Subject: Inspection vehicle with an arm, 40 a year

Hello,

We inspect moorings, intakes and harbour walls for port operators. Too often we find a lost shackle or a fouled line and then have to send a diver. We want a tethered underwater vehicle with six thrusters and a five-function electric manipulator arm. We expect to take 40 a year.

It works to 300 m, mostly in the sea and sometimes in reservoirs, in currents up to 1.5 knots. The arm must lift 10 kg, weighed in water, reach at least 500 mm from its base and open its jaw to 80 mm. If the power fails, it must keep hold of what it has. For survey jobs the arm has to come off on deck with hand tools.

Two people handle the vehicle with a small davit. With the arm folded it must stay within 1,050 mm long, 650 mm wide and 800 mm high, and within 85 kg in air. The width is that of our deck doors.

Our winch and surface cabinet stay. The tether is 12 mm thick with an aramid braid, and brings 400 V DC, 3 kW and one data pair. When a vehicle dies we haul it in by the tether, and with snatch that has reached 1,500 N. The pilot needs a camera and lamp that can be pointed at the jaw, a fixed forward camera, a scanning sonar and a positioning beacon.

We aim for a build cost of about €40,000, without tether and cabinet. The builder is a small machine shop with two fitters. There is tooling money for one simple mould and no more.

Please tell us what you would propose, and where it falls short.

Regards

# The design

**What the brief loads**

At 300 m the sea presses with 1,025 × 9.81 × 300 = 3.0 MPa on every dry space. The arm carries 98 N at the jaw. The davit lifts up to 85 kg; with a factor of three for a swell that is 2.5 kN. The tether pulls 1.5 kN. A body 545 mm wide and 725 mm high in 1.5 knots (0.77 m/s), with a drag coefficient of 1, feels about 120 N from ahead, and about 200 N broadside. The tether adds to both.

**Staying put in a current**

Six thrusters can be split in several ways. Three fore-and-aft, one across and two vertical would leave a single thruster, about 90 N by my estimate, against a side current. So I set four at 45 degrees in the corners and two upright in wells through the float. The four give at best 4 × 90 × 0.71 = 256 N ahead or sideways, and rather less because two of them always run in reverse.

Each thruster is direct drive: 1.3 N m at 2,600 rpm, or 354 W at the shaft, with no gear. The rotor runs dry behind two lip seals with oil between them, and milky oil shows that the outer one weeps. The 122 mm propeller turns in a 125 mm throat.

The single mould goes to the nozzle, which is one shape used 240 times a year, in glass-filled polypropylene. Propellers are needed in both hands and would take two more tools, so they are printed in nylon.

**A frame that carries itself**

A welded aluminium frame needs jigs, and every kilogram that it weighs in water costs 1.2 litres of pressure foam at 210 kg/m³. Polypropylene is lighter than water and doesn't corrode, and the shop can rout it from 15 mm sheet. Side plates and floors are polypropylene and the deck is HDPE. The cost aim favours this too.

Plastic threads are poor places for concentrated loads, so metal spreads them. A lifting tab goes down through the float into an aluminium beam under the deck, and four 6 mm stainless stays run from the beam to rails on the floor. They lean 38 degrees from vertical, so each takes 2,500 / 4 / 0.79 = 790 N, or 39 MPa in an M6 thread. The horizontal thrusters hang on aluminium plates, each held through the deck by four screws. The tether's braid is potted in the cone of a steel socket under the deck, where a pull wedges it tighter. Four M6 screws take 375 N each, and a slack tail goes on to the electrical connector.

**An arm that comes off**

An arm built into the main frame would sit on every survey job. I put it on a skid with its own floor, sides and bumper. Two 3 mm aluminium strips join skid and vehicle.

For the joints I compare sealed rotary drives with linear rams. With the arm stretched out, the 10 kg acts 481 mm from the shoulder: 47 N m, and about 9 more for the arm itself. A rotary joint needs another 20:1 behind a 2.8 N m gear motor, a wide sealed output and a brake. A ram needs a lead screw that locks itself, and the joint pin can run flooded in a plastic bush. One ram design serves slew, shoulder and elbow, 120 a year. The cost aim and the power-failure requirement both point to the ram.

The worst place for the shoulder ram is not the level arm. With the upper arm at 65 degrees and the forearm level, the moment is about 41 N m but the lever has shrunk to 24 mm. That is 1.7 kN, and the sea adds 0.6 kN on the 16 mm rod. The gear motor on a Tr8 × 1.5 screw gives about 4 kN with a friction of 0.12. The same friction locks the screw: its lead angle is under 4 degrees and the friction angle about 7. The elbow needs about 29 N m and is rated at 42. Needle thrust bearings of 20 kN stand behind each screw, because the thrusters can pull on a jaw that is caught, which I put at 7.7 kN in a ram.

The forearm is a dry 90 mm barrel with two 22 mm gear motors. One turns a hollow spindle through an 18:38 gear pair. The other drives a screw inside the spindle, which moves the jaw's rod by 16 mm with 1,800 N. Both motors stand still on one plate, so no slip ring is needed; the jaw motor follows the wrist turn for turn.

**One dry housing**

Converter, controller, modem and six motor drivers share an aluminium tube of 150 mm outside and 138 mm inside. Hoop stress is 3.0 × 75 / 6 = 38 MPa. Aluminium also carries away the converter's 90 W, through two shoes and soft pads against the bored wall. All connectors sit in the stern cap, which carries the tray, so everything is wired on the bench and slides in as one piece.

The converter can make 48 V at 62 A, but with its own 90 W that would draw 3,066 W from a tether that brings 3,000. Six thrusters at 9 A and the control board at 11 A would ask for 65 A, so the controller must hold the sum to 60, not the model's 62.

**Floating level**

Buoyancy sits high in the main float and weight low in the skid. The arm hangs far forward, so foam under the deck and floor carries it, while a steel block and the arm's steel electronics box balance it at the stern. Five 3 mm steel plates set the trim in the tank. For fresh water these plates and two aluminium bars come off. Nineteen zinc anodes guard the thrusters, the dry housing, the lifting beam, the pointed camera's bracket and the arm.

**Bought parts, cables, assembly**

Motors, bearings, seals, connectors, the fixed camera, the pointed camera's module, sonar, beacon and the pan and tilt drive are bought. Wet cables have moulded plugs and pass moving joints in free loops.

The fitters build and pressure-test thrusters and rams first. They fit the equipment to the deck and the housing to the floor, join the two with stays and side plates, and add the float. The skid is built separately, and the vehicle is set down on it. A propeller change means three guard screws at a vertical thruster, then the spinner.

**Against the brief**

- Size: met. It is about 931 × 545 × 725 mm of the 1,050 × 650 × 800 allowed with the arm folded, from the tether's bend restrictor to the arm's foam cheek and up to the sonar.
- Mass, 85 kg: met on estimate. My first figure is 62 kg; with pressure foam throughout I expect about 73. To be weighed.
- Davit: met at the stays, 39 MPa where 316 steel yields at about 205; the rest gets a proof lift.
- 300 m: to be proved in a pressure chamber. The tube is at 38 MPa, but flat covers see more: about 90 MPa in the rams' 6 mm gear covers, and in the stern cap's 15 mm floor about 80 if solid, but roughly twice that round its 19 ports. The alloy yields at about 275.
- 10 kg lift: the shoulder and elbow rams have the force at their worst angles. The vehicle itself is trimmed almost weightless, so at full reach ahead it must stand on the bottom and press itself down with its vertical thrusters, or it pitches. It would tip about the bumper, which is only 1.5 mm off the ground: there the load pulls 98 × 0.523 = 51 N m and the arm perhaps 15 more, while the thrusters hold 2 × 90 × 0.499 = 90. To be tested.
- Reach: met, 620 mm from the slew axis to the fingertips, for 500 asked.
- Jaw: met, about 105 mm at the tips, for 80.
- Hold without power: slew, shoulder, elbow and jaw lock. The wrist has only the friction of its 540:1 reduction, and if it crept round, the jaw would move 1.5 mm a turn; to be tested.
- 1.5 knots: not shown. Broadside the current leaves at most 56 N, and 10 m of tether across it takes about 36. The vehicle must head into the current, and deep down a weight on the tether must take its drag; that weight is still to be sized and agreed with you, and the thrust, an estimate, to be tested.
- 1,500 N on the tether: met at the socket's screws, 19 MPa in shear, where the same steel yields at about 0.58 × 205 = 119; the potted braid and the deck get a pull test.
- 400 V, 3 kW: missed as drawn, as 62 A draws 3,066 W. A limit of 60 A at 48 V is 2,880 W, and the converter's own 90 W, still to be measured, brings the draw to 2,970 W.
- Arm removal: missed. Eight M4 screws and one plug free the skid, but the arm's five cables run between the vehicle's floor and its foam block. They must first be unplugged at the skid's box, cut from their ties and drawn out forward. Without the skid's steel the vehicle also floats up, and the ballast for survey jobs is still to be designed. Before I release the vehicle for building, the cables and the foam block must move onto the skid, with the free loop at the yoke worked out again; the block hangs lower than the side plates, and the vehicle alone would stand tilted on it. Ballast bolted to the vehicle must then replace the skid's weight in water and its balance, both measured in the tank. The model still has the cables and the foam block under the vehicle's floor, and it lacks this ballast.
- Fresh water: to be tested in the tank.
- Pointed camera and lamp, fixed camera, sonar and beacon: all fitted. Whether the pointed camera sees the jaw over the arm's whole range is to be tested.
- €40,000: not costed; to be priced before release. Routed sheet, three equal rams and a single mould serve it.

The main weakness is climbing. The vertical jets strike the skid floor, which is only about 30 per cent open below them, so with the skid on the vehicle climbs much more weakly than it dives. The 10 kg is what the arm handles while the vehicle stands on the bottom, not what the thrusters bring up. A heavy find needs a line from the boat. Both points stay open: the skid floor must be cut away under the jets, and you must say whether such a line will do.

The camera also loses pan when it looks up, because the bow thrusters are close, and it stops at 35 degrees to starboard while the arm is folded.

design.py (build123d, millimetres) builds the pieces and their assembly, and ends with product, the parts list, where each made piece names the folder of its shop programs. Its other words: bodies: what moves as one, the first standing still; joins: how the copies of a body hold; joints: a tree, each at 0 in the pose drawn; stops: copies that meet at the end of a range; loops: pins that close a linkage; couples: gears, screws, belts and cables; cables: drawn only; order: each copy with the way it comes from, and how far; show: about six seconds of the product at work; yearly: how many are made in a year; spec: the ratings, loads, sizes and flows of such a product; drives: what moves each axis; tools: tool points with their payload; balances: it walks, flies, swims or balances; tolerances: datums, sizes and fits that matter, by piece. Part 1 of 6:

FILE: design.py
"""Six-thruster underwater vehicle with a five-function electric arm on a bolt-on skid. X is forward, Y to port, Z up."""

import math
from functools import cache

from build123d import *


UP, DOWN, FORE, AFT, PORT, STARBOARD = (0, 0, 1), (0, 0, -1), (1, 0, 0), (-1, 0, 0), (0, 1, 0), (0, -1, 0)
SIDES = (-1, 1)  # starboard, port

# Screws: clearance hole, cap head, button head and key for each thread
CLEAR = {2: 2.4, 2.5: 2.9, 3: 3.4, 4: 4.5, 5: 5.5, 6: 6.6, 8: 9}
CAP_HEAD = {2: 3.8, 2.5: 4.5, 3: 5.5, 4: 7, 5: 8.5, 6: 10, 8: 13}
BUTTON_HEAD = {3: 5.7, 4: 7.6, 5: 9.5, 6: 10.5}
KEY = {2: 1.5, 2.5: 2, 3: 2.5, 4: 3, 5: 4, 6: 5, 8: 6}
SUNK_HEAD = 2.24
EDGE_BREAK = 0.3  # on plates that a hand or a cable meets
DOWEL_GRIP, BEARING_GRIP, BUSH_GRIP, SEAL_GRIP, WASHER = 0.02, 0.01, 0.06, 0.3, 1.6  # interference on the diameter; a washer's thickness
PORT_THREAD, PORT_DEPTH, CONNECTOR_L = 10, 10, 18  # M10 x 1 bulkhead connector with a face seal
POWER_THREAD, POWER_CONNECTOR_L, ANGLED_PLUG = 14, 24, (16, 10.5)  # M14 x 1 for the thrusters; where the cable leaves an angled plug
TETHER_THREAD, TETHER_CONNECTOR_L = 16, 55  # M16 x 1, which no other plug fits; its locking sleeve stands out beyond its neighbours
CHROME, KEY_W, KEY_SEAT, KEY_ROOM = 0.025, 3, 1.8, 1.4  # the plating of a seal's track; DIN 6885 keys 3 x 3, and their depth in shaft and hub
RELIEF, LEAD_IN, STEP_PLAY = 2, 2.8, 0.2  # a sealing bore is wider where screw holes break into it, and narrows beyond them at 20 degrees
ANODE, ANODE_DEPTH = (20, 8), 9.5

# Frame
PLATE, EDGE_R = 15, 3
INNER = 247
OUTER = INNER + PLATE
SKID_FLOOR_Z, FLOOR_Z, DECK_Z = 5, 205, 530
SKID_TOP, FLOOR_TOP, DECK_TOP = SKID_FLOOR_Z + PLATE, FLOOR_Z + PLATE, DECK_Z + PLATE
SKID_SCREW_Z, FLOOR_SCREW_Z, DECK_SCREW_Z = (z + PLATE / 2 for z in (SKID_FLOOR_Z, FLOOR_Z, DECK_Z))
DECK_SCREWS_X = (-290, -198, -109, 109, 198, 290)
FLOOR_SCREWS_X = (-230, -25, 25, 230)
FLOOR_WINDOWS = [((-58, 100), (166, 226), 15), ((-45, 100), (110, 150), 8), ((-210, -115), (198, 222), 9)]  # the first two pass a vertical thruster's jet
SKID_SCREWS_X = (-245, -150, -38, 12, 120, 215)
SIDE_OUTLINE = [(-280, 196, 30), (250, 196, 20), (332, 256, 20), (344, 420, 900), (326, 584, 25), (200, 637, 40), (-262, 637, 30), (-334, 586, 25), (-352, 400, 900), (-332, 226, 20)]
SIDE_WINDOWS = [
    [(-118, 230, 30), (112, 230, 30), (313, 400, 15), (313, 517, 15), (80, 517, 30), (4, 552, 130), (-76, 517, 30), (-317, 517, 12), (-317, 395, 15)],
    [(168, 232, 7), (250, 232, 15), (313, 277, 12), (313, 355, 9)],
    [(-178, 230, 7), (-317, 350, 9), (-317, 250, 12), (-282, 230, 15)],
    [(-328, 558, 4.5), (-80, 558, 4.5), (-110, 615, 4.5), (-262, 615, 12)],
    [(-52, 549, 4.5), (4, 577, 90), (55, 552, 4.5), (90, 615, 4.5), (-86, 615, 4.5)],
    [(84, 558, 4.5), (308, 558, 4.5), (308, 568, 4.5), (186, 615, 20), (114, 615, 4.5)]]
SIDE_SPARE_HOLES = [(327, 415), (322, 280), (-331, 478), (-333, 433), (-333, 415), (-331, 380)]
SKID_OUTLINE = [(-292, 0, 15), (404, 0, 22), (400, 130, 190), (320, 244, 10), (251, 195, 22), (-281, 195, 32), (-334, 226, 6), (-338, 58, 25)]
SKID_WINDOWS = [
    [(-276, 34, 12), (-140, 34, 10), (-140, 163, 15), (-272, 163, 15), (-306, 142, 10), (-306, 66, 12)],
    [(-108, 34, 25), (90, 34, 15), (90, 163, 22), (-108, 163, 15)],
    [(116, 34, 12), (242, 34, 8), (221, 163, 10), (116, 163, 12)],
    [(283, 34, 8), (367, 34, 8), (342, 163, 15), (260, 163, 8)]]
SKID_SLOTS = [(-307, 172, -32), (306, 202, 32)]
SKID_SPARE_HOLES = [(-324, 205), (-322, 137), (-322, 84), (-124, 88), (103, 122), (103, 60), (280, 200), (312, 225), (318, 181)]
SKID_FLOOR_SPARE_HOLES = [(x, s * y) for x, y in ((-50, 200), (-25, 220)) for s in SIDES]
STRIP_T, STRIP_HALF, STRIP_Z = 3, 248, (166, 222)
STRIP_SLOTS, STRIP_PITCH = 9, 51
STRIP_INSERT = (5.6, 12)  # hole and length
STRIP_UPPER = [(x, FLOOR_SCREW_Z) for x in (-180, -135, 135, 180)]
STRIP_LOWER = [(x, 177) for x in (-230, -135, -25, 25, 135, 230)]
BUMPER_D, BUMPER_WALL, BUMPER_R, BUMPER_Z = 18, 2, 65, 10.5
BUMPER_X, BUMPER_Y, BUMPER_BOLTS_X = (280, 504), INNER - BUMPER_D / 2, (295, 330)
BUMPER_DRAINS = [45 * k for k in range(-3, 4)]
PLUG_D, PLUG_L, PLUG_X = BUMPER_D - 2 * BUMPER_WALL - 0.3, 60, sum(BUMPER_BOLTS_X) / 2

# Float and what stands in it
FLOAT_X, FLOAT_HALF, FLOAT_Z = (-338, 354), 245, (532, 647)
NOSE_R, STERN_R, FLOAT_EDGE_R, WELL_EDGE_R, LIP_X = 70, 45, 8, 4, 330
FLOAT_BOLTS, FLOAT_BOLT_SEAT = [(x, s * 122) for x in (-163, 163) for s in SIDES], 610
FLOAT_VENTS, FLOAT_VENT_D = [(101, s * 82) for s in SIDES], 36
WELL_X, WELL_Y, WELL_R = 5, 150, 76
SONAR, SONAR_TOP, BEACON, BEACON_TOP = (265, -148), 718, (-272, 0), 665
SONAR_SCREW_R, BEACON_SCREW_R = 28, 22
NOSE_CAMERA_X, NOSE_CAMERA_SCREWS = 322, (-12, -38)
RUB_T, RUB_H, RUB_Y, RUB_Z, RUB_SCREWS_Y = 12, 40, (74, 242), 552, (99, 158, 217)
GUARD_D, GUARD_Z, GUARD_HALF, GUARD_SPREAD, GUARD_BARS, GUARD_BEND_R = 4, 627, 67, 32, (120, 184), 8
LUG_T, LUG_L, GUARD_SEAT = 3, 10, WELL_Y - WELL_R + 0.5

# Lifting frame
BEAM_L, BEAM_W, BEAM_H, BEAM_WAIST, BEAM_ANODE = 170, 100, 40, 26, (-38, 0)
BEAM_Z = DECK_Z - BEAM_H
BEAM_SCREWS = [(x, s * 30) for x in (-62, 62) for s in SIDES]
TAB_W, TAB_T, TAB_TOP = 56, 6, 672
TAB_BOLTS = [(WELL_X + x, BEAM_Z + 12) for x in (-15, 15)]
RAIL, RAIL_SCREWS_X = 18, (-55, 0, 55)
STAY_FOOT, STAY_HEAD = (INNER - 10, FLOOR_TOP + RAIL / 2), (27, BEAM_Z + 12)
STAY_D, EYE_T, EYE_THREAD = 6, 10, (16, 30)
STAY_L = round(math.dist(STAY_FOOT, STAY_HEAD) - 2 * EYE_THREAD[0] - 2)
TIE_W, FLOOR_TIE, BOW_NOTCH = 4.8, (265, -169), 113
TETHER_D, TETHER_SOCKET, TETHER_AT, TETHER_SCREWS = 12, (56, 50, 28), (-326, 55), (24, 34)  # diameter, length and thickness; its aft face lies at the deck's edge
TETHER_CONE, TETHER_NECK, RESTRICTOR_L = (13, 24), (20, 12), 80
BAR_D, BAR_L, BAR_FLAT, BAR_SCREWS, BAR_HOLES, BAR_PITCH = 44, 208, 20, (-55, 55), 7, 22
BAR_INSERT = (11, 20)  # hole and length
BARS = [(-206, s * 158) for s in SIDES] + [(202, s * 208) for s in SIDES]
WEIGHT, WEIGHT_AT, WEIGHT_SCREWS = (142, 66, 42), (-243, -176), (-45, 45)
# Trim: 0.4 kg light in sea water and level within 1 degree, with the arm stowed. For fresh water the trim plates and the ballast bars come off
TRIM_PLATE, TRIM_PLATES, TRIM_AT, TRIM_SCREWS = (44, 120, 3), 5, (-299, 62), (-40, 40)
DECK_FLOAT_T, DECK_FLOAT_SCREWS = 32, [(120, 130), (225, 212), (288, 102)]
DECK_FLOAT_OUTLINE = [(86, 104, 6), (156, 104, 6), (156, 180, 12), (258, 180, 6), (258, 85, 6), (308, 85, 10), (308, 200, 30), (294, 246, 6), (86, 246, 6)]
FLOOR_FLOAT_T, FLOOR_FLOAT_SCREWS, CABLE_WAY = 100, [(-15, 15), (192, -184), (95, -70)], ((-170, -112), 17)
FLOOR_FLOAT_OUTLINE = [(-55, 52, 8), (-55, 5, 20), (-15, -52, 20), (32, -52, 10.5), (32, -80, 15), (72, -115, 20), (72, -198, 8), (208, -198, 8), (208, -125, 30), (138, -38, 60), (68, 52, 15)]  # clear of both jets

# Thrusters: z runs from the middle of the nozzle toward the spinner
THRUSTER_Z, BOW_THRUSTER, STERN_THRUSTER, VECTOR, VERTICAL_Z = 420, (146, 190), (-242, 170), 45, 582
MOTOR_D, MOTOR_BORE, MOTOR_Z, CAP_END = 54, 46, (-135, -14), -151
STATOR_Z, ROTOR_D, SHAFT_D, SHAFT_BODY = (-108, -56), 28, 10, 14
FRONT_BEARING, SEAL_TRACK = (12, 28, 8), SHAFT_D - 2 * CHROME  # the 6001 passes clear over the track, which is ground under size for its chrome
FRONT_BEARING_Z, TAIL_BEARING_Z, CAP_SCREW_Z, CAP_RELIEF_Z, CAP_RING_Z = -52, -119, -130.5, -127.5, -121
CAP_FACE, CAP_WAY, CAP_HOLLOW, CAP_WELL, CAP_PRY = STATOR_Z[0] - 1, (6, 17), 41, (24, -123), (51, 1.5)  # the rebate takes a blade to lever the cap off
TAIL_LID_T, TAIL_LID_SPIGOT, TAIL_SCREW_R, TAIL_PORT_R, TAIL_ANODE_R = 7, 7, 23.75, 6, 15
TAIL_END = CAP_END - TAIL_LID_T
NOZZLE_D, NOZZLE_BORE, NOZZLE_HALF, THROAT_Z, LIP_R = 142, 125, 29, -12, 1.5
SLEEVE_D, SLEEVE_Z, NOZZLE_SCREW_Z = 60, (-51, -36), -46
STRUT_EDGE = [(SLEEVE_D - 2, SLEEVE_Z[1] - 1.5), (NOZZLE_BORE + 3, THROAT_Z + 2)]
PROP_D, PROP_PITCH, HUB_D, HUB_Z, DRIVE_PIN_Z, SPINNER_END = 122, 95, 38, (-12, 20), -9, 62
BLADE_SECTIONS = [(12, 24, 5), (28, 34, 4), (44, 44, 3), (62, 38, 2.4)]  # radius, chord, thickness
SHAFT_THREAD, SPINNER_THREAD, SPINNER_LOCK_Z = (HUB_Z[1] + 1, HUB_Z[1] + 17), HUB_Z[1] + 20, HUB_Z[1] + 10.5
END_FLOAT, SEAL_LAND = 0.3, (11, 2)  # at the tail bearing; the bore and length that back the inner seal
OUTER_SEAL, INNER_SEAL, OUTER_SEAL_Z, INNER_SEAL_Z, BACKING_T = (SHAFT_D, 22, 7), (SHAFT_D, 19, 7), MOTOR_Z[1] - 7, -40, 2.5
OIL_D, OIL_SCREW, OIL_SEAT = 20, (20, -28.5), 10.5  # the chamber between the seals; radius, z and diameter of its screw's seat
PYLON_PLATE_T, PYLON_PLATE_SCREWS = 10, (22, 60)
PYLON_L, PYLON_T, PYLON_FOOT, PYLON_SCREW, PYLON_EAR = DECK_Z - PYLON_PLATE_T - THRUSTER_Z, 20, 11, 39, 46
SLIT, SADDLE_SLIT = 3, 5
PYLON_Z = (-80, -80, -62, -62, -75, -75)

# Electronics housing
TUBE_D, TUBE_BORE, TUBE_X, TUBE_Z = 150, 138, (-240, 80), 305
END_T, END_SPIGOT, END_FLOOR, END_SCREW, END_RELIEF, END_RINGS = 12, 24, 3, 5, 8, (14, 19.5)
END_PORT_R, POWER_PORT_R, END_PRY = 48, 28, (145, 2)  # the rebate takes two blades to lever the cap off
ANODE_R, ANODE_ANGLES, STERN_ANODE, EARTH_ANGLE = 60, (250, 290), (0, 63), 325
BOND_LAND, BOND_WASHER = 8.5, (4.3, 8, 0.5)  # a bare spot face and a serrated washer under each end cap screw
PROBE, PROBE_ANGLE, BOX_PROBE = (-4, 7, 8, 3), 270, (52, -6)  # a leak probe's lead end and tip from its screw, its width and height
TUBE_L = TUBE_X[1] - TUBE_X[0] - 2 * END_T
SADDLE_T, SADDLES_X, SADDLE_SCREW, SADDLE_CLAMP = 20, (-150, 20), 62, 98
TUBE_BAND = [x - s * (SADDLE_T / 2 + 0.5) - TUBE_X[0] - END_T for x, s in zip(SADDLES_X, SIDES)]
ALTIMETER_Y, ALTIMETER_D, ALTIMETER_Z, ALTIMETER_SCREWS = -112, 42, (209, 347), (-12, 12)
TRAY_L, TRAY_W, TRAY_T, TRAY_R, TRAY_Z, TRAY_LIP, TRAY_SCREW, STANDOFF = 244, 130, 3, 4, -16, 24, 60.5, 8
TRAY_NOTCH = (12, 50)  # length and half width
BOARD_T, BOARD_MARGIN = 1.6, 4
DRIVER, DRIVERS = (72, 60), [(x, s * 31) for x in (54, 128, 202) for s in SIDES]
CONTROL, CONTROL_AT = (86, 96), (197, 0)
CONVERTER, CONVERTER_AT, CONVERTER_SCREWS = (92, 84, 24), (62, 0), (60, 72)
SHOE_L, SHOE_R, SHOE_Y, SHOE_SCREWS, GAP_PAD = 100, TUBE_BORE / 2 - 1.2, CONVERTER[1] / 2 + 2, (60, 100), 1.5
CONVERTER_OUTLET = (30, 0)  # in its underside, for the control board
MODEM, MODEM_AT, MODEM_SCREWS = (32, 70, 14), (131, 0), (0, 30)
MODEM_SOCKETS = {"tether": (0, -24), "control": (0, -8), "camera": (0, 8), "nose camera": (0, 24)}
BOX, BOX_AT, BOX_WALL, BOX_LID, BOX_LEDGE = (148, 84, 58), (-243, 176), 12, 10, 20
BOX_SCREWS = [(x, s * 37) for x in (-66, 0, 66) for s in SIDES]
BOX_FEET, BOX_PORTS = [(-33, -36), (33, 36)], [(x, s * 13) for x in (-36, 0, 36) for s in SIDES]
ARM_BOARD = (120, 56)
DRIVER_SOCKETS = {"supply": (-21, 25), "motor": (20.4, 0.95), "halls": (-7, -25), "bus": (-20, -25)}
CONTROL_SOCKETS = {"supply": (-28, 42), "skid": (26, 40), "leak": (-14, -42), "bus": (0, -42), "depth": (14, -42), "pan and tilt": (34, -20), **{f"lamp {k}": (32.75, 20 - 10 * k) for k in range(4)},
                   **{name: (-35.5, 7 - 8 * k) for k, name in enumerate(("modem", "sonar", "altimeter", "beacon"))}, "camera": (-33, -25), "nose camera": (-33, -33)}
ARM_SOCKETS = {"supply": (-39, 18.5), **{name: (18 * k - 36, -21) for k, name in enumerate(("slew", "shoulder", "elbow", "wrist", "jaw"))}, "leak": (51, -6)}

# Cameras and lamps
PAN_X, TILT_Z, HEAD_HALF = 225, 378, 32
PAN_SCREWS = [(x, s * 14) for x in (-38, 38) for s in SIDES]
HEAD_SCREWS = [(0, 30), (-16, -14), (16, -14)]
CRADLE_T, CRADLE_ARM, CRADLE_BRIDGE, HUB_T, TILT_SCREWS = 20, 12, (-72, -60), 8, (-11, 11)
CAMERA_AT, CAMERA_D, CAMERA_L, CAMERA_BACK, CAMERA_WINDOW, CAMERA_SEAT = (75, -64), 62, 128, -22, (52, 10), 96
TILT_LAMP_AT, TILT_LAMP_BACK = (-75, -84), -10
LAMP_D, LAMP_L, LAMP_FLAT, LAMP_PIVOT, LAMP_FLOOR, LAMP_WINDOW = 50, 72, 23, 36, 48, (38, 8)
LAMP_SEAMS = (8, 58)
LAMP_Y, BOW_LAMP, LAMP_DIP = 198, (313, 364), 38
STERN_LAMP_SCREW, STERN_LAMP_ARM = (-332, 322), 32

# Linear actuator: z runs along the ram from the trunnions
CASE_W, CASE_Z, COVER_T, GEAR_POCKET, CENTRES = 52, (-25, 24), 6, 42, 38
CASE_SCREWS, CASE_ANODE = [(s * 21, y) for s in SIDES for y in (-21, CENTRES + 21)], (16, -CASE_W / 2, 13.5)
CASE_PORTS = [(s * 14, CENTRES + CASE_W / 2, -17.5) for s in SIDES]  # for greasing the gears, and for the pressure test
MODULE, GEAR_TEETH, BACKLASH, GEAR_Z, GEAR_HUB = 1, 38, 0.1, (-23.5, -16.5), -10.5
POCKET_FLOOR, SHAFT_TAIL, GEAR_KEY_L, GEAR_KEY_Z = -10, GEAR_Z[0] - 0.5, 12, (GEAR_Z[0] + GEAR_HUB) / 2
# Each ram bears 7.7 kN from outside, when the thrusters pull on the jaw; its two needle thrust bearings bear 20
THRUST_Z, NEEDLE_D, NEEDLE_WASHER, NEEDLE_CAGE, SCREW_BEARING = (-5, 10.5), 21, 2.75, 3, (8, 16, 4)
SCREW_COLLAR = (THRUST_Z[0] + NEEDLE_WASHER + NEEDLE_CAGE, THRUST_Z[1] - NEEDLE_WASHER - NEEDLE_CAGE)
SCREW_BEARING_Z, LEAD_START = THRUST_Z[0] - SCREW_BEARING[2] - 0.2, THRUST_Z[1] + 2.5
MOTOR_FACE, MOTOR_SCREW_R, BIG_MOTOR, MOTOR_SOCKET, RAM_D, RAM_END = -5.5, 10.5, (28, 84), (2, -8), 30, 113
CAN_D, CAN_BORE, CAN_END, CAN_CAP_T, CAN_SPIGOT, CAN_SCREW_R = 42, 29, 88, 14, 7, 17.75
LEAD_D, LEAD, LEAD_END, NUT_L, NUT_HEAD, ROD_THREAD, ROD_BORE = 8, 1.5, 110, 26, 10, (12, 18), (8.5, 90)
ROD_D, ROD_EYE, ROD_SLOT, ROD_PIN, ROD_PIN_L, ROD_BUSH_L, ROD_SEAL, PUNCH_D = 16, 105, 17, 8, 45, 12, 24, 4
TRUNNION, TRUNNION_L, TRUNNION_HEAD, TRUNNION_SEAT = 12, 20, (15, 2), 10

# Arm
SLEW_AXIS, LUG_R, BASE_X, BASE_Z, BASE_WALL = (438, -205), 32, (250, 345), (SKID_TOP, 48, 102, 118), 10
WALL_X, WALL_BOLTS = (236, 386), [(x, z) for x in (251, 370) for z in (72, 122)]
WALL_SCREWS_X, WALL_DOWELS_X, FOOT_SCREWS = (264, 340, 360), (279, 376), [(266, -162), (326, -162)]
BASE_TOP, BASE_SKIN, BASE_HOLE, BASE_FLOAT_SEAT, SLEW_HEAD = 146, 6, (-58, 5), 138, (26, 4.5)
FOOT_ANODE, YOKE_ANODE, PLATE_ANODE, BRACKET_ANODE, PALM_ANODE = (-142, 60), (48, 40), (132, -4), (46, 0), (22, 159)
SLEW_Z, SLEW_PIN, SLEW_LEVER, SLEW_TRUNNION = (BASE_Z[1] + BASE_Z[2]) / 2, 16, (35, 60), (281, -187.5)
SHOULDER, SHOULDER_LEVER, SHOULDER_TRUNNION = (108, 88), (48, -94), (144, -46)  # the gear case swings between the web and the folded forearm
UPPER_ARM, ELBOW_LEVER, ELBOW_TRUNNION = 210, (40, 145), (47, 16)
ARM_PIN, ARM_GAP, ARM_PLATE, CHEEK_T = 12, CASE_W + 2, 10, 50
ARM_WINDOWS, YOKE_HOLE = [((66, 126), (0, 20)), ((138, 186), (-14, 20))], (60, 78, 30)
WEB, WEB_AT, WEB_SCREWS, WEB_DOWELS = (36, 16), (100, -13), (-6, 6), (-14, 14)
CHEEK_SCREWS, CHEEK_SEAT = [(-3, 20), (2, -33), (199, 40), (196, -19)], 40
CHEEK_OUTLINE = [(-20, 24, 12), (-10, -50, 14), (16, -50, 14), (60, -34, 120), (160, -28, 200), (208, -38, 14), (216, 56, 14), (190, 69, 30), (105, 70, 250), (25, 52, 90)]
CHEEK_SCALLOPS, CHEEK_LOBE, CHEEK_STEP = [(52, 26, 36), (108, 30, 26), (160, 32, 28)], 17, 3
SLEW_POSE, SHOULDER_POSE, ELBOW_POSE = 90, 56, -100
SLEW_RANGE, SHOULDER_RANGE, ELBOW_RANGE = (-30, 90), (-25, 65), (-115, 10)  # over the bumper, and on the ground, the controller keeps the arm raised

# Forearm and jaw
BARREL_AT, BARREL_D, BARREL_BORE, BARREL_L, BARREL_FLAT, FLAT_L, BARREL_FLOOR = (20, 63), 90, 81, 132, 38, 40, 46
BARREL_SCREWS, BARREL_PORTS = [(z, s * 16) for z in (20, 33) for s in SIDES], [(x, 24.5) for x in (17, -1)]
BARREL_WINDOW = [(-14, 31, 8), (20.5, 31, 8), (42.7, 0, 12), (20.5, -31, 8), (-14, -31, 8)]
LID_D, LID_T, LID_HALF, LID_FOOT, LID_SCREWS = 89, 10, 36, -27, [(x, s * y) for x, y in ((33, 23), (-21, 24)) for s in SIDES]
HOOD_D, HOOD_BORE, HOOD_H, HOOD_ROOM = 31, 24, 27, 23
COLLAR_D, COLLAR_END, COLLAR_SCREW_Z, COLLAR_RELIEF_Z, COLLAR_RING_Z, WRIST_BACK, REGISTER = 94, 148, 127, 124, 117.5, 109, 72
SPINDLE_D, SPINDLE_Z, WRIST_BEARINGS_Z, PINION_TEETH, WHEEL_FRONT = 30, (98, 166.5), (111, 124), 18, 107
JAW_BEARINGS_Z, WRIST_SEAL_Z, JAW_SEAL_Z = SPINDLE_Z[0] + 2, COLLAR_END - 7, 157
THRUST_END = JAW_BEARINGS_Z + 14
WRIST_SEAL, SPINDLE_NUT_Z = (28, 47), (WRIST_BEARINGS_Z[1] + 7, WRIST_SEAL_Z - BACKING_T - 1)
WRIST_TRACK, WRIST_CENTRES = WRIST_SEAL[0] - 2 * CHROME, MODULE * (GEAR_TEETH + PINION_TEETH) / 2
WRIST_PLATE_Z, WRIST_PLATE_D, WRIST_PLATE_BORE, WRIST_POST_R, PINION_ROOM = (82, 86), 77, 56, 31.5, 22
WRIST_MOTOR, JAW_MOTOR, SMALL_PILOT, SMALL_SHAFT, MOTOR_KEY = (22, 96), (22, 91), 12, (6, 14), (5, 13)  # gearhead 45 or 40 long, motor 36, encoder and controller 15
DRIVE_HUB = WRIST_PLATE_Z[1] + 0.5  # where the pinion's hub and the jaw screw's head begin
JAW_FLANGE_Z, JAW_FLANGE_SCREW_R, JAW_NUT_L, JAW_ROD_D, JAW_ROD_BACK, JAW_TRAVEL = SPINDLE_Z[0] - 4, 14.2, 7, 12, THRUST_END + 8, 16
JAW_THREAD = (THRUST_END + 2.5, JAW_ROD_BACK + 30)
PALM_Z, PALM_GAP, PALM_W, PALM_SEAT, PALM_KEY_L, PALM_KEY_Z = (149.5, 163), 42, 55, 25, 8, 155
PALM_THREAD, PALM_NUT_D, PALM_NUT_Z = 24, 34, PALM_Z[1] - 2  # M24 x 1
FINGER_PIVOT, FINGER_PIN, FINGER_T, FINGER_Y, JAW_PIN = (31, 190), (-2, -20), 6, (-13, 14.7), 6
PIVOT_D, LINK_PIN = 8, 9
LINK_L, LINK_T, LINK_Y, JAW_SPACER, JAW_SLOT = 21, 4, 2.7, 7.8, JAW_PIN + 0.3
ROD_PIN_HOLE, TRUNNION_HOLE, JAW_PIN_HOLE, PIVOT_HOLE = (d - DOWEL_GRIP for d in (ROD_PIN, TRUNNION, JAW_PIN, PIVOT_D))
CROSS_PIN_Z = FINGER_PIVOT[1] + FINGER_PIN[0] - math.sqrt(LINK_L ** 2 - (FINGER_PIVOT[0] + FINGER_PIN[1]) ** 2)


# ---------------------------------------------------------------- Features

def spots(way, points):
    """A place at each point, its z axis along way."""
    return [Plane(point, z_dir=way).location for point in points]


def level(z, points, way=UP):
    return spots(way, [(x, y, z) for x, y in points])


def polar(radius, angle):
    return radius * math.cos(math.radians(angle)), radius * math.sin(math.radians(angle))


def circle_of(radius, count, start=0):
    return [polar(radius, start + 360 * k / count) for k in range(count)]


def radial(d, z, count, start=0):
    """Places round a cylinder, looking outward."""
    return [Plane((x, y, z), z_dir=(x, y, 0)).location for x, y in circle_of(d / 2, count, start)]


def corners_of(length, width, centre=(0, 0)):
    return [(centre[0] + a * length / 2, centre[1] + b * width / 2) for a in SIDES for b in SIDES]


def board_holes(size, centre=(0, 0)):
    return corners_of(size[0] - 2 * BOARD_MARGIN, size[1] - 2 * BOARD_MARGIN, centre)


def outline(corners, soften=fillet):
    """A sketch through corners (x, y); a third number rounds or chamfers that corner."""
    with BuildSketch() as sketch:
        Polygon(*[corner[:2] for corner in corners], align=None)
        for x, y, *size in corners:
            if size:
                soften(sketch.vertices().sort_by_distance((x, y, 0))[0], size[0])
    return sketch.sketch


def mirrored(corners):
    """The port half of an outline, and the same mirrored to starboard."""
    return corners + [(x, -y, *r) for x, y, *r in reversed(corners) if y]


def turn(*corners, soften=chamfer, mode=Mode.ADD):
    """Revolves corners (diameter, z, chamfer) about Z."""
    revolve(Plane.XZ * outline([(d / 2, z, *size) for d, z, *size in corners], soften), Axis.Z, mode=mode)


def groove(root, outer, z, width):
    """A groove between two diameters, its middle at z."""
    turn((root, z - width / 2), (outer, z - width / 2), (outer, z + width / 2), (root, z + width / 2), mode=Mode.SUBTRACT)


def holes(places, d, depth, mouth=0):
    """Holes that go in at each place, chamfered at 90 degrees out to mouth."""
    with Locations(*places):
        Cylinder(d / 2, depth, align=(Align.CENTER, Align.CENTER, Align.MAX), mode=Mode.SUBTRACT)
        if mouth:
            Cone(d / 2, mouth / 2, (mouth - d) / 2, align=(Align.CENTER, Align.CENTER, Align.MAX), mode=Mode.SUBTRACT)


def sunk_holes(places, thread, depth):
    holes(places, CLEAR[thread], depth, SUNK_HEAD * thread)


def rod_pin_hole(place):
    """Ends in a shoulder for the pin, with a hole for the punch that drives it out."""
    holes([place], ROD_PIN_HOLE, (CASE_W + ROD_PIN_L) / 2, ROD_PIN + 1)
    holes([place], PUNCH_D, CASE_W)


def plug_sockets(places, width=6):
    """Keyed sockets that open at each place."""
    for place in places:
        extrude(place * outline([(-width / 2, -2), (width / 2, -2), (width / 2, 2, 1.5), (-width / 2, 2)], chamfer), -3, mode=Mode.SUBTRACT)


def keyway(shaft, z, length, side=1):
    """A round-ended seat for a key, on the +x or -x side of a shaft."""
    with BuildSketch(Plane.YZ.offset(side * (shaft / 2 - KEY_SEAT))) as seat:
        with Locations((0, z)):
            SlotOverall(length, KEY_W, rotation=90)
    extrude(seat.sketch, side * KEY_W, mode=Mode.SUBTRACT)


def block(x, y, z, mode=Mode.ADD):
    """A box between limits in x, y and z."""
    with Locations((min(x), min(y), min(z))):
        Box(*(abs(b - a) for a, b in (x, y, z)), align=Align.MIN, mode=mode)


def window(x, y, radius):
    return [(x[0], y[0], radius), (x[1], y[0], radius), (x[1], y[1], radius), (x[0], y[1], radius)]


def teeth(count):
    """The outline of a 20 degree involute spur gear, with a tooth on the x axis."""
    pitch = MODULE * count / 2
    base, tip, root = pitch * math.cos(math.radians(20)), pitch + MODULE, pitch - 1.25 * MODULE
    involute = lambda r: math.tan(a := math.acos(min(base / r, 1))) - a
    half = lambda r: math.degrees((math.pi * MODULE / 2 - BACKLASH / 2) / (2 * pitch) + involute(pitch) - involute(r))
    foot, step = max(base, root), 360 / count
    with BuildSketch() as sketch:
        with BuildLine():
            for middle in (k * step for k in range(count)):
                for side in SIDES:
                    ThreePointArc(*[polar(r, middle + side * half(r)) for r in (foot, (foot + tip) / 2, tip)])
                    if foot > root:
                        Line(polar(root, middle + side * half(foot)), polar(foot, middle + side * half(foot)))
                ThreePointArc(*[polar(tip, middle + side * half(tip)) for side in (-1, 0, 1)])
                ThreePointArc(polar(root, middle + half(foot)), polar(root, middle + step / 2), polar(root, middle + step - half(foot)))
        make_face()
    return sketch.sketch


def stadium(d):
    """The outline round both axes of an actuator."""
    with BuildSketch() as sketch:
        with Locations((0, CENTRES / 2)):
            SlotCenterToCenter(CENTRES, d, rotation=90)
    return sketch.sketch


# ---------------------------------------------------------------- Where the units stand

def thruster_place(x, y, side):
    """A horizontal thruster: its motor points inboard, toward the nearer end, and its y axis up."""
    along, across = polar(1, VECTOR)
    way = Vector(-math.copysign(along, x), side * across, 0)
    return Plane((x, side * y, THRUSTER_Z), x_dir=Vector(UP).cross(way), z_dir=way).location


def actuator_place(trunnion, eye, across):
    """The place of an actuator between two pins, and its length there."""
    way = Vector(eye) - Vector(trunnion)
    return Plane(trunnion, x_dir=across, z_dir=way).location, way.length


def point(place, *xyz):
    return (place * Pos(*xyz)).position


def heading(place, way=UP):
    return point(place, *way) - place.position


THRUSTERS = [thruster_place(*at, s) for at in (BOW_THRUSTER, STERN_THRUSTER) for s in SIDES] + [Location((WELL_X, s * WELL_Y, VERTICAL_Z), (0, 0, 90 + 90 * s)) for s in SIDES]
PYLONS = [place * Pos(0, 0, z) for place, z in zip(THRUSTERS, PYLON_Z)]
PYLON_FEET = [[point(place, s * PYLON_SCREW, PYLON_L, 0) for s in SIDES] for place in PYLONS]
PYLON_PLATES = [place * Location((0, PYLON_L, 0), (-90, 0, 0)) for place in PYLONS[:4]]
PLATE_SCREWS = [tuple(point(place, *at))[:2] for place in PYLON_PLATES for at in corners_of(*PYLON_PLATE_SCREWS)]
TETHER_SPOTS = corners_of(*TETHER_SCREWS, (TETHER_AT[0] + TETHER_SOCKET[1] / 2, TETHER_AT[1]))
DECK_FLOAT_SPOTS, TRIM_SPOTS = [(x, s * y) for s in SIDES for x, y in DECK_FLOAT_SCREWS], [(TRIM_AT[0], TRIM_AT[1] + y) for y in TRIM_SCREWS]
SONAR_SCREWS, BEACON_SCREWS = circle_of(SONAR_SCREW_R, 3), circle_of(BEACON_SCREW_R, 3)
SMALL_MOTOR_SCREWS, TAIL_SCREWS = circle_of(8.5, 4, 45), circle_of(TAIL_SCREW_R, 3, 90)
CAN_SCREWS, JAW_FLANGE_SCREWS = circle_of(CAN_SCREW_R, 3, 90), circle_of(JAW_FLANGE_SCREW_R, 4)
SLEW_EYE, ELBOW_EYE = polar(*SLEW_LEVER), polar(*ELBOW_LEVER)
SHOULDER_EYE = tuple(a + b for a, b in zip(SHOULDER, polar(*SHOULDER_LEVER)))


# ---------------------------------------------------------------- Frame and skid

@cache
def make_side_plate():
    """Drawn flat: its y is the height above the ground."""
    with BuildPart() as part:
        extrude(outline(SIDE_OUTLINE), PLATE)
        for corners in SIDE_WINDOWS:
            extrude(outline(corners), PLATE, mode=Mode.SUBTRACT)
        fillet([edge for face in part.faces().filter_by(Plane.XY) for edge in face.edges()], EDGE_R)
        holes(level(PLATE, [(x, DECK_SCREW_Z) for x in DECK_SCREWS_X] + [(x, FLOOR_SCREW_Z) for x in FLOOR_SCREWS_X] + [BOW_LAMP, STERN_LAMP_SCREW]), CLEAR[6], PLATE)
        holes(level(PLATE, STRIP_UPPER), STRIP_INSERT[0], PLATE)
        holes(level(PLATE, SIDE_SPARE_HOLES), CLEAR[4], PLATE)
        holes(level(PLATE, [(WELL_X + s * (GUARD_HALF - LUG_L), GUARD_Z) for s in SIDES]), 5, PLATE)
    return part.part


def skid_side(side):
    """Drawn flat like the side plate, countersunk on its outer face."""
    z, way = (PLATE, UP) if side < 0 else (0, DOWN)
    with BuildPart() as part:
        extrude(outline(SKID_OUTLINE), PLATE)
        for corners in SKID_WINDOWS:
            extrude(outline(corners), PLATE, mode=Mode.SUBTRACT)
        fillet([edge for face in part.faces().filter_by(Plane.XY) for edge in face.edges()], EDGE_R)
        with BuildSketch():
            for x, y, angle in SKID_SLOTS:
                with Locations((x, y)):
                    SlotOverall(36, 11, rotation=angle)
        extrude(amount=PLATE, mode=Mode.SUBTRACT)
        sunk_holes(level(z, [(x, SKID_SCREW_Z) for x in SKID_SCREWS_X] + [(x, BUMPER_Z) for x in BUMPER_BOLTS_X], way), 5, PLATE)
        sunk_holes(level(z, WALL_BOLTS, way), 6, PLATE)
        holes(level(PLATE, STRIP_LOWER), STRIP_INSERT[0], PLATE)
        holes(level(PLATE, SKID_SPARE_HOLES), CLEAR[4], PLATE)
    return part.part


@cache
def make_starboard_skid_side():
    return skid_side(-1)


@cache
def make_port_skid_side():
    return skid_side(1)


def edge_holes(xs, thread, depth):
    for side in SIDES:
        holes(spots((0, side, 0), [(x, side * INNER, PLATE / 2) for x in xs]), thread, depth)


@cache
def make_deck():
    """Carries the float above and the thrusters below."""
    with BuildPart() as part:
        with BuildSketch():
            add(outline(window((TETHER_AT[0], LIP_X - 2), (-INNER, INNER), 8)))
            with Locations(*[(WELL_X, s * INNER) for s in SIDES]):
                SlotCenterToCenter(2 * (INNER - WELL_Y), 2 * WELL_R, rotation=90, mode=Mode.SUBTRACT)
            add(outline(window((-222, -110), (-85, 85), 25)), mode=Mode.SUBTRACT)
            with Locations(*[(x, s * 186) for x in (-165, 135) for s in SIDES]):
                RectangleRounded(70, 56, 15, mode=Mode.SUBTRACT)
            with Locations((WELL_X, 0)):
                SlotOverall(TAB_W + 16, 14, mode=Mode.SUBTRACT)
        extrude(amount=PLATE)
        holes(level(PLATE, FLOAT_VENTS), FLOAT_VENT_D, PLATE)
        holes(level(PLATE, [SONAR, BEACON, (NOSE_CAMERA_X - 56, 32)]), 22, PLATE)
        holes(level(PLATE, BEAM_SCREWS + FLOAT_BOLTS), 6, PLATE)
        sunk_holes(level(PLATE, PLATE_SCREWS + TETHER_SPOTS + DECK_FLOAT_SPOTS), 6, PLATE)
        holes(level(PLATE, [(PAN_X + x, y) for x, y in PAN_SCREWS]), 5, PLATE)
        holes(level(PLATE, [(at[0] + x, at[1] + y) for at, screws in ((SONAR, SONAR_SCREWS), (BEACON, BEACON_SCREWS)) for x, y in screws]), CLEAR[5], PLATE)
        holes(level(PLATE, [(NOSE_CAMERA_X + x, 0) for x in NOSE_CAMERA_SCREWS]), CLEAR[4], PLATE)
        edge_holes(DECK_SCREWS_X, 6, 23)
    return part.part


@cache
def make_floor():
    with BuildPart() as part:
        with BuildSketch():
            add(outline(mirrored([(135, BOW_NOTCH, 60), (334, BOW_NOTCH, 40), (288, INNER, 20), (-256, INNER, 10), (-291, 130, 200)])))
            add(outline(window((-130, -62), (-104, 104), 15)), mode=Mode.SUBTRACT)
            with Locations(*[(-106, s * 114) for s in SIDES]):
                Circle(38, mode=Mode.SUBTRACT)
            add(outline(window((-226, -196), (-108, 108), 12)), mode=Mode.SUBTRACT)
            for s in SIDES:
                for x, y, radius in FLOOR_WINDOWS:
                    add(outline(window(x, (s * y[0], s * y[1]), radius)), mode=Mode.SUBTRACT)
        extrude(amount=PLATE)
        holes(level(PLATE, [(x + dx, y) for x, y in BARS for dx in BAR_SCREWS] + [(x, s * SADDLE_SCREW) for x in SADDLES_X for s in SIDES]), CLEAR[6], PLATE)
        holes(level(PLATE, [(x, s * STAY_FOOT[0]) for x in RAIL_SCREWS_X for s in SIDES] + [FLOOR_TIE] + FLOOR_FLOAT_SCREWS), CLEAR[6], PLATE)
        edge_holes(FLOOR_SCREWS_X, 6, 18)
    return part.part


@cache
def make_skid_floor():
    with BuildPart() as part:
        with BuildSketch():
            add(outline(mirrored([(346, 214, 10), (274, 214, 8), (274, INNER), (-290, INNER, 10), (-326, 212, 20)])))
            for x, half, radius in (((20, 62), 188, 20), ((-132, -50), 186, 28), ((-272, -205), 108, 20)):
                add(outline(window(x, (-half, half), radius)), mode=Mode.SUBTRACT)
            with Locations((50, -162)):
                Circle(27, mode=Mode.SUBTRACT)
        extrude(amount=PLATE)
        holes(level(PLATE, SKID_FLOOR_SPARE_HOLES), CLEAR[4], PLATE)
        sunk_holes(level(0, FOOT_SCREWS, DOWN), 8, PLATE)
        sunk_holes(level(0, [(WEIGHT_AT[0] + x, WEIGHT_AT[1]) for x in WEIGHT_SCREWS], DOWN), 8, PLATE)
        sunk_holes(level(0, TRIM_SPOTS, DOWN), 6, PLATE)
        sunk_holes(level(0, [(BOX_AT[0] + x, BOX_AT[1] + y) for x, y in BOX_FEET], DOWN), 5, PLATE)
        edge_holes(SKID_SCREWS_X, 5, 18)
    return part.part


@cache
def make_joining_strip():
    low, high = STRIP_Z
    with BuildPart() as part:
        with BuildSketch():
            add(outline([(-STRIP_HALF, low, 10), (STRIP_HALF, low, 10), (STRIP_HALF, 196, 10), (219, 196, 6), (219, high, 3), (-219, high, 3), (-219, 196, 6), (-STRIP_HALF, 196, 10)]))
            with Locations((0, (low + high) / 2 - 1)), GridLocations(STRIP_PITCH, 0, STRIP_SLOTS, 1):
                SlotOverall(36, 12, rotation=90, mode=Mode.SUBTRACT)
            with Locations(*[(x, FLOOR_SCREW_Z) for x in FLOOR_SCREWS_X[1:3]]):
                Circle(6.5, mode=Mode.SUBTRACT)
        extrude(amount=STRIP_T)
        chamfer(part.faces().filter_by(Plane.XY).edges(), EDGE_BREAK)
        holes(level(STRIP_T, STRIP_UPPER + STRIP_LOWER), CLEAR[4], STRIP_T)
    return part.part


@cache
def make_bumper():
    start, front = BUMPER_X
    with BuildPart() as part:
        with BuildLine() as path:
            FilletPolyline((start, -BUMPER_Y), (front, -BUMPER_Y), (front, BUMPER_Y), (start, BUMPER_Y), radius=BUMPER_R)
        with BuildSketch(Plane((start, -BUMPER_Y, 0), z_dir=FORE)):
            Circle(BUMPER_D / 2)
            Circle(BUMPER_D / 2 - BUMPER_WALL, mode=Mode.SUBTRACT)
        sweep(path=path.line)
        for s in SIDES:
            holes(spots((0, s, 0), [(x, s * INNER, 0) for x in BUMPER_BOLTS_X]), CLEAR[5], BUMPER_D / 2)
        holes(level(BUMPER_D, [(front, y) for y in BUMPER_DRAINS]), 5, 2 * BUMPER_D)
    return part.part


@cache
def make_bumper_plug():
    """The nut of two bolts inside each leg, so that they do not squash the tube"""
    with BuildPart() as part:
        turn((0, -PLUG_L / 2), (PLUG_D, -PLUG_L / 2, 1), (PLUG_D, PLUG_L / 2, 1), (0, PLUG_L / 2))
        holes(spots(FORE, [(PLUG_D, 0, x - PLUG_X) for x in BUMPER_BOLTS_X]), 5, 2 * PLUG_D)
    return part.part


@cache
def make_float():
    """Its underside lies on z = 0; it has a sprayed yellow skin."""
    (stern, nose), lip, top = FLOAT_X, FLOAT_Z[0] - DECK_TOP, FLOAT_Z[1] - DECK_TOP
    with BuildPart() as wells:
        block((stern - 10, nose + 10), (-2 * INNER, 2 * INNER), (lip, top))
        with BuildSketch(Plane.XY.offset(lip)):
            with Locations(*[(WELL_X, s * INNER) for s in SIDES]):
                SlotCenterToCenter(2 * (INNER - WELL_Y), 2 * WELL_R, rotation=90)
            with Locations((WELL_X, 0)):
                SlotOverall(TAB_W + 16, 18)
            with Locations(*FLOAT_VENTS):
                Circle(FLOAT_VENT_D / 2)
        extrude(amount=top - lip, mode=Mode.SUBTRACT)
        fillet([edge for wire in wells.faces().sort_by(Axis.Z)[-1].inner_wires() for edge in wire.edges()], WELL_EDGE_R)
    with BuildPart() as part:
        extrude(Plane.XZ * outline([(stern, 0), (LIP_X, 0), (LIP_X, lip), (nose, lip), (nose, top, NOSE_R), (stern, top, STERN_R)]), FLOAT_HALF, both=True)
        fillet([edge for face in part.faces().filter_by(Plane.XZ) for edge in face.edges() if edge.center().Z > 1], FLOAT_EDGE_R)
        add(wells.part, mode=Mode.INTERSECT)
        with BuildSketch(Plane.XY.offset(lip)):
            with Locations(BEACON):
                Circle(45)
            with Locations(SONAR):
                add(outline([(-51, 51, 50), (-51, -51, 40), (10, -56, 30), (66, -22, 20), (46, 51, 45)]))
        extrude(amount=top - lip, mode=Mode.SUBTRACT)
        fillet([edge for edge in part.edges(Select.LAST) if edge.bounding_box().min.Z > top - NOSE_R], WELL_EDGE_R)
        with BuildSketch(Plane.XY.offset(lip)):
            add(outline(mirrored([(nose + 10, 66), (nose, 66), (nose, 56, WELL_EDGE_R), (326, 56, 11), (326, 44, 0.5), (250, 44, 12)])))
        extrude(amount=583 - FLOAT_Z[0], mode=Mode.SUBTRACT)
        holes(level(top, FLOAT_BOLTS), CLEAR[6], top)
        holes(level(top, FLOAT_BOLTS), 19, FLOAT_Z[1] - FLOAT_BOLT_SEAT)
        holes(spots(FORE, [(nose, s * y, RUB_Z - DECK_TOP) for s in SIDES for y in RUB_SCREWS_Y]), 9, 18)
        for s in SIDES:
            holes(spots((0, s, 0), [(WELL_X, s * GUARD_SEAT, GUARD_Z - LUG_L - DECK_TOP)]), 9, 18)
    return part.part


@cache
def make_rubbing_strip():
    length = RUB_Y[1] - RUB_Y[0]
    with BuildPart() as part:
        with BuildSketch():
            RectangleRounded(length, RUB_H, 4)
        extrude(amount=RUB_T)
        fillet(part.edges().group_by(Axis.Z)[-1], 2)
        sunk_holes(level(RUB_T, [(y - sum(RUB_Y) / 2, 0) for y in RUB_SCREWS_Y]), 5, RUB_T)
    return part.part


GUARD_APEX = GUARD_SEAT + LUG_T + GUARD_D / 2 + GUARD_BEND_R - GUARD_BEND_R / math.sin(math.radians(GUARD_SPREAD))
GUARD_KNEE = GUARD_APEX + GUARD_HALF / math.tan(math.radians(GUARD_SPREAD))
GUARD_PATH = [(-GUARD_HALF, INNER - LUG_T), (-GUARD_HALF, GUARD_KNEE), (0, GUARD_APEX), (GUARD_HALF, GUARD_KNEE), (GUARD_HALF, INNER - LUG_T)]
GUARD_BAR_L = (68, 2 * GUARD_HALF + GUARD_D)


@cache
def make_guard():
    """Cold-drawn wire, held at both legs and at its tip; three screws free it for a change of propeller."""
    with BuildPart() as part:
        with BuildLine() as path:
            FilletPolyline(*GUARD_PATH, radius=GUARD_BEND_R)
        with BuildSketch(Plane((*GUARD_PATH[0], 0), z_dir=PORT)):
            Circle(GUARD_D / 2)
        sweep(path=path.line)
    return part.part


@cache
def make_guard_lug():
    """The wire is welded to its blind end"""
    with BuildPart() as part:
        with BuildSketch():
            with Locations((LUG_L / 2, 0)):
                SlotCenterToCenter(LUG_L, 12)
            Circle(CLEAR[5] / 2, mode=Mode.SUBTRACT)
        extrude(amount=LUG_T)
    return part.part


def wire(length):
    with BuildPart() as part:
        Cylinder(GUARD_D / 2, length, rotation=(0, 90, 0))
    return part.part


@cache
def make_short_guard_bar():
    return wire(GUARD_BAR_L[0])


@cache
def make_long_guard_bar():
    return wire(GUARD_BAR_L[1])


@cache
def make_lift_beam():
    """Takes the lifting tab, the four stays on its forked ends and the vertical thrusters on its four bosses"""
    end, side, (aft, fore) = BEAM_L / 2, BEAM_W / 2, (WELL_X + s * PYLON_SCREW for s in SIDES)
    with BuildPart() as part:
        with BuildSketch():
            add(outline(mirrored([(-50, 17, 6.5), (-end, 17, 1), (-end, 38, 2), (aft - 11, 38, 6.5), (aft - 11, side, 1), (aft + 10, side, 1), (aft + 10, BEAM_WAIST, 6.5),
                                  (fore - 10, BEAM_WAIST, 6.5), (fore - 10, side, 1), (fore + 11, side, 1), (fore + 11, 38, 6.5), (end, 38, 2), (end, 17, 1), (50, 17, 6.5)])))
            with Locations((WELL_X, 0)):
                SlotOverall(TAB_W + 7, TAB_T + 0.6, mode=Mode.SUBTRACT)
        extrude(amount=BEAM_H)
        holes(level(BEAM_H, BEAM_SCREWS), CLEAR[6], BEAM_H)
        holes(level(0, [BEAM_ANODE], DOWN), 5, ANODE_DEPTH)
        for s in SIDES:
            holes(spots((s, 0, 0), [(s * end, y * STAY_HEAD[0], STAY_HEAD[1] - BEAM_Z) for y in SIDES]), 6, 14)
        for s, foot in zip(SIDES, PYLON_FEET[4:]):
            holes(spots((0, s, 0), [p - Vector(0, 0, BEAM_Z) for p in foot]), 6, 12)
        bolts = spots(STARBOARD, [(x, -BEAM_WAIST, z - BEAM_Z) for x, z in TAB_BOLTS])
        holes(bolts, 8, 2 * BEAM_WAIST)
        holes(bolts, CLEAR[8], BEAM_WAIST)
    return part.part


@cache
def make_lifting_tab():
    """Drawn flat: its y is the height above the ground."""
    half = TAB_W / 2
    with BuildPart() as part:
        with BuildSketch():
            add(outline([(-half, BEAM_Z, 3), (half, BEAM_Z, 3), (half, TAB_TOP, 14), (-half, TAB_TOP, 14)]))
            with Locations(*[(x - WELL_X, z) for x, z in TAB_BOLTS]):
                Circle(CLEAR[8] / 2, mode=Mode.SUBTRACT)
            with Locations(*[(s * 12, TAB_TOP - 14) for s in SIDES]):
                Circle(5.5, mode=Mode.SUBTRACT)
        extrude(amount=TAB_T)
    return part.part


@cache
def make_tether_socket():
    """The tether's aramid braid is fanned out in the cone and potted, so that a pull wedges it tighter; the cores pass on through. The neck, toward -z, carries the bend restrictor"""
    (d, length, thickness), (throat, mouth), (neck, reach) = TETHER_SOCKET, TETHER_CONE, TETHER_NECK
    with BuildPart() as part:
        turn((throat, -reach, 1), (neck, -reach, 1), (neck, 0), (d, 0, 1), (d, length, 1), (mouth, length), (throat, 0))
        for s in SIDES:
            block((-d, d), (s * thickness / 2, s * d), (0, length), Mode.SUBTRACT)
        holes(spots(PORT, [(x, thickness / 2, z) for z, x in corners_of(*TETHER_SCREWS, (length / 2, 0))]), CLEAR[6], thickness)
    return part.part


@cache
def make_stay():
    with BuildPart() as part:
        turn((0, -STAY_L / 2), (STAY_D, -STAY_L / 2, 0.5), (STAY_D, STAY_L / 2, 0.5), (0, STAY_L / 2))
    return part.part

@cache
def make_stay_rail():
    with BuildPart() as part:
        block((-BEAM_L / 2, BEAM_L / 2), (-RAIL / 2, RAIL / 2), (0, RAIL))
        holes(level(RAIL, [(x, 0) for x in RAIL_SCREWS_X]), 6, RAIL)
        for s in SIDES:
            holes(spots((s, 0, 0), [(s * BEAM_L / 2, 0, RAIL / 2)]), 6, 14)
    return part.part


def trim_bar():
    """Lies along z on its flat, which looks toward -x. Metal ones aft and ones of foam forward balance the arm."""
    turn((0, -BAR_L / 2), (BAR_D, -BAR_L / 2, 19), (BAR_D, BAR_L / 2, 19), (0, BAR_L / 2), soften=fillet)
    block((-BAR_D, -BAR_FLAT), (-BAR_D, BAR_D), (-BAR_L, BAR_L), Mode.SUBTRACT)


@cache
def make_ballast_bar():
    with BuildPart() as part:
        trim_bar()
        holes(spots(AFT, [(-BAR_FLAT, 0, z) for z in BAR_SCREWS]), 6, 20)
        for s in SIDES:
            holes(spots((0, s, 0), [(0, s * BAR_D / 2, BAR_PITCH * (k - BAR_HOLES // 2)) for k in range(BAR_HOLES)]), 7, 4)
    return part.part


@cache
def make_trim_float():
    with BuildPart() as part:
        trim_bar()
        holes(spots(AFT, [(-BAR_FLAT, 0, z) for z in BAR_SCREWS]), BAR_INSERT[0], BAR_INSERT[1] + 1)
    return part.part


@cache
def make_trim_weight():
    with BuildPart() as part:
        with BuildSketch():
            RectangleRounded(*WEIGHT[:2], 4)
        extrude(amount=WEIGHT[2])
        chamfer(part.edges().group_by(Axis.Z)[-1], 1)
        holes(level(WEIGHT[2], [(x, 0) for x in WEIGHT_SCREWS]), CLEAR[8], WEIGHT[2] - 18)
        holes(level(WEIGHT[2], [(x, 0) for x in WEIGHT_SCREWS]), 8, WEIGHT[2])
    return part.part


@cache
def make_trim_plate():
    """Each weighs 0.1 kg in water; the stack is set in the test tank"""
    with BuildPart() as part:
        with BuildSketch():
            RectangleRounded(*TRIM_PLATE[:2], 4)
            with Locations(*[(0, y) for y in TRIM_SCREWS]):
                Circle(CLEAR[6] / 2, mode=Mode.SUBTRACT)
        extrude(amount=TRIM_PLATE[2])
    return part.part


@cache
def make_deck_float():
    """Lies under the deck round a bow pylon; the starboard one is turned over, and its bays clear the sonar's plug and screw"""
    x, y = SONAR[0], -SONAR[1]
    with BuildPart() as part:
        with BuildSketch():
            add(outline(DECK_FLOAT_OUTLINE))
            with Locations((x - 10, y)):
                SlotCenterToCenter(20, 26, mode=Mode.SUBTRACT)
        extrude(amount=DECK_FLOAT_T)
        holes(level(DECK_FLOAT_T, DECK_FLOAT_SCREWS + [(x + SONAR_SCREW_R, y)]), BAR_INSERT[0], DECK_FLOAT_T)
    return part.part


@cache
def make_floor_float():
    """Hangs under z = 0 beside the arm's base, and carries the arm's weight. The arm's cables run in its channel"""
    across, depth = CABLE_WAY
    with BuildPart() as part:
        extrude(outline(FLOOR_FLOAT_OUTLINE), FLOOR_FLOAT_T, dir=DOWN)
        block((0, BASE_X[0]), across, (-depth, 0), Mode.SUBTRACT)
        holes(level(0, FLOOR_FLOAT_SCREWS), BAR_INSERT[0], BAR_INSERT[1] + 1)
    return part.part


# ---------------------------------------------------------------- Thrusters

@cache
def make_thruster_housing():
    """Two seals with oil between them keep the sea out. The screw on top fills the chamber, takes the pressure test of both seals, and shows by milky oil that the outer one weeps"""
    (back, nose), (land, length), (_, seat, width) = MOTOR_Z, SEAL_LAND, FRONT_BEARING
    outer, inner, backing, shoulder = OUTER_SEAL[1], INNER_SEAL[1], OUTER_SEAL_Z - BACKING_T, FRONT_BEARING_Z + width
    with BuildPart() as part:
        turn((MOTOR_BORE + RELIEF, back, 0.3), (MOTOR_D, back, 0.3), (MOTOR_D, -40), (HUB_D, nose), (outer, nose, 0.5), (outer, backing), (OIL_D, backing), (OIL_D, INNER_SEAL_Z + INNER_SEAL[2] + 1),
             (inner, INNER_SEAL_Z + INNER_SEAL[2]), (inner, INNER_SEAL_Z), (land, INNER_SEAL_Z), (land, INNER_SEAL_Z - length), (22, INNER_SEAL_Z - length),
             (22, shoulder), (seat - BEARING_GRIP, shoulder), (seat - BEARING_GRIP, FRONT_BEARING_Z, 0.5), (42, FRONT_BEARING_Z), (42, STATOR_Z[1]), (MOTOR_BORE, STATOR_Z[1]),
             (MOTOR_BORE, CAP_RELIEF_Z + LEAD_IN), (MOTOR_BORE + RELIEF, CAP_RELIEF_Z))
        holes(radial(MOTOR_D, CAP_SCREW_Z, 3, 30), CLEAR[3], 6)
        holes(radial(MOTOR_D, NOZZLE_SCREW_Z, 3, 90), 4, 8.5)
        oil = radial(MOTOR_D, OIL_SCREW[1], 1, 90)
        holes(oil, OIL_SEAT, MOTOR_D / 2 - OIL_SCREW[0])
        holes(oil, 5, (MOTOR_D - OIL_D) / 2 + 1)
    return part.part


@cache
def make_thruster_backing_ring():
    """Carries the sea's pressure on the outer seal into the housing"""
    return ring(SHAFT_D + 0.6, OUTER_SEAL[1] - 0.1, BACKING_T)


CAP_SPIGOT, CAP_STEP = MOTOR_BORE - 0.04, MOTOR_BORE + RELIEF - STEP_PLAY


@cache
def make_thruster_cap():
    """Carries the tail bearing. The stator's lead is drawn through its way as it goes on, so that all slack lies in the hollow, walled off from the rotor"""
    back, (pry, gap), (way, way_r), (well, floor), shoulder = MOTOR_Z[0], CAP_PRY, CAP_WAY, CAP_WELL, TAIL_BEARING_Z - END_FLOAT
    with BuildPart() as part:
        turn((0, floor), (well, floor), (well, back, 1), (CAP_HOLLOW, back), (CAP_HOLLOW, CAP_END, 0.8), (MOTOR_D, CAP_END, 0.5), (MOTOR_D, back - gap, 0.3), (pry, back - gap), (pry, back), (CAP_STEP, back),
             (CAP_STEP, CAP_RELIEF_Z - 0.5, 0.3), (CAP_SPIGOT, CAP_RELIEF_Z - 0.5), (CAP_SPIGOT, CAP_FACE, 0.8), (22, CAP_FACE, 0.5), (22, shoulder), (18, shoulder), (18, shoulder - 1), (0, shoulder - 1))
        groove(MOTOR_BORE - 3, MOTOR_D, CAP_RING_Z, 2.8)
        holes(radial(CAP_STEP, CAP_SCREW_Z, 3, 30), 3, 8.5)
        holes(level(CAP_FACE, [(0, way_r)]), way, CAP_FACE - back, way + 1)
        holes(level(CAP_END, TAIL_SCREWS, DOWN), 2.5, 7.5)
    return part.part


@cache
def make_thruster_lid():
    """Carries the connector and the anode. It is plugged in beside the cap, and goes on without turning. Its spigot stands on z = 0"""
    spigot = CAP_HOLLOW - 0.04
    with BuildPart() as part:
        turn((0, -TAIL_LID_T), (MOTOR_D, -TAIL_LID_T, 0.8), (MOTOR_D, 0, 0.5), (spigot, 0), (spigot, TAIL_LID_SPIGOT, 0.6), (0, TAIL_LID_SPIGOT))
        groove(CAP_HOLLOW - 2.5, MOTOR_D, TAIL_LID_SPIGOT / 2, 2)
        holes(level(-TAIL_LID_T, [(0, TAIL_PORT_R)], DOWN), POWER_THREAD, TAIL_LID_T + TAIL_LID_SPIGOT)
        holes(level(-TAIL_LID_T, [(0, -TAIL_ANODE_R)], DOWN), 5, ANODE_DEPTH)
        holes(level(-TAIL_LID_T, TAIL_SCREWS, DOWN), CLEAR[2.5], TAIL_LID_T)
    return part.part


@cache
def make_thruster_shaft():
    top, seat, step = HUB_Z[1], FRONT_BEARING[0], FRONT_BEARING_Z + FRONT_BEARING[2] + 1
    with BuildPart() as part:
        turn((0, TAIL_BEARING_Z), (SHAFT_D, TAIL_BEARING_Z, 0.5), (SHAFT_D, TAIL_BEARING_Z + 6), (SHAFT_BODY, TAIL_BEARING_Z + 6, 0.3), (SHAFT_BODY, FRONT_BEARING_Z, 0.3), (seat, FRONT_BEARING_Z),
             (seat, step, 0.5), (SEAL_TRACK, step), (SEAL_TRACK, top - 2, 0.5), (6.2, top - 2), (6.2, SHAFT_THREAD[0]), (8, SHAFT_THREAD[0]), (8, SHAFT_THREAD[1], 0.8), (0, SHAFT_THREAD[1]))
        holes(spots(FORE, [(SHAFT_D, 0, DRIVE_PIN_Z)]), 3, 2 * SHAFT_D)
    return part.part
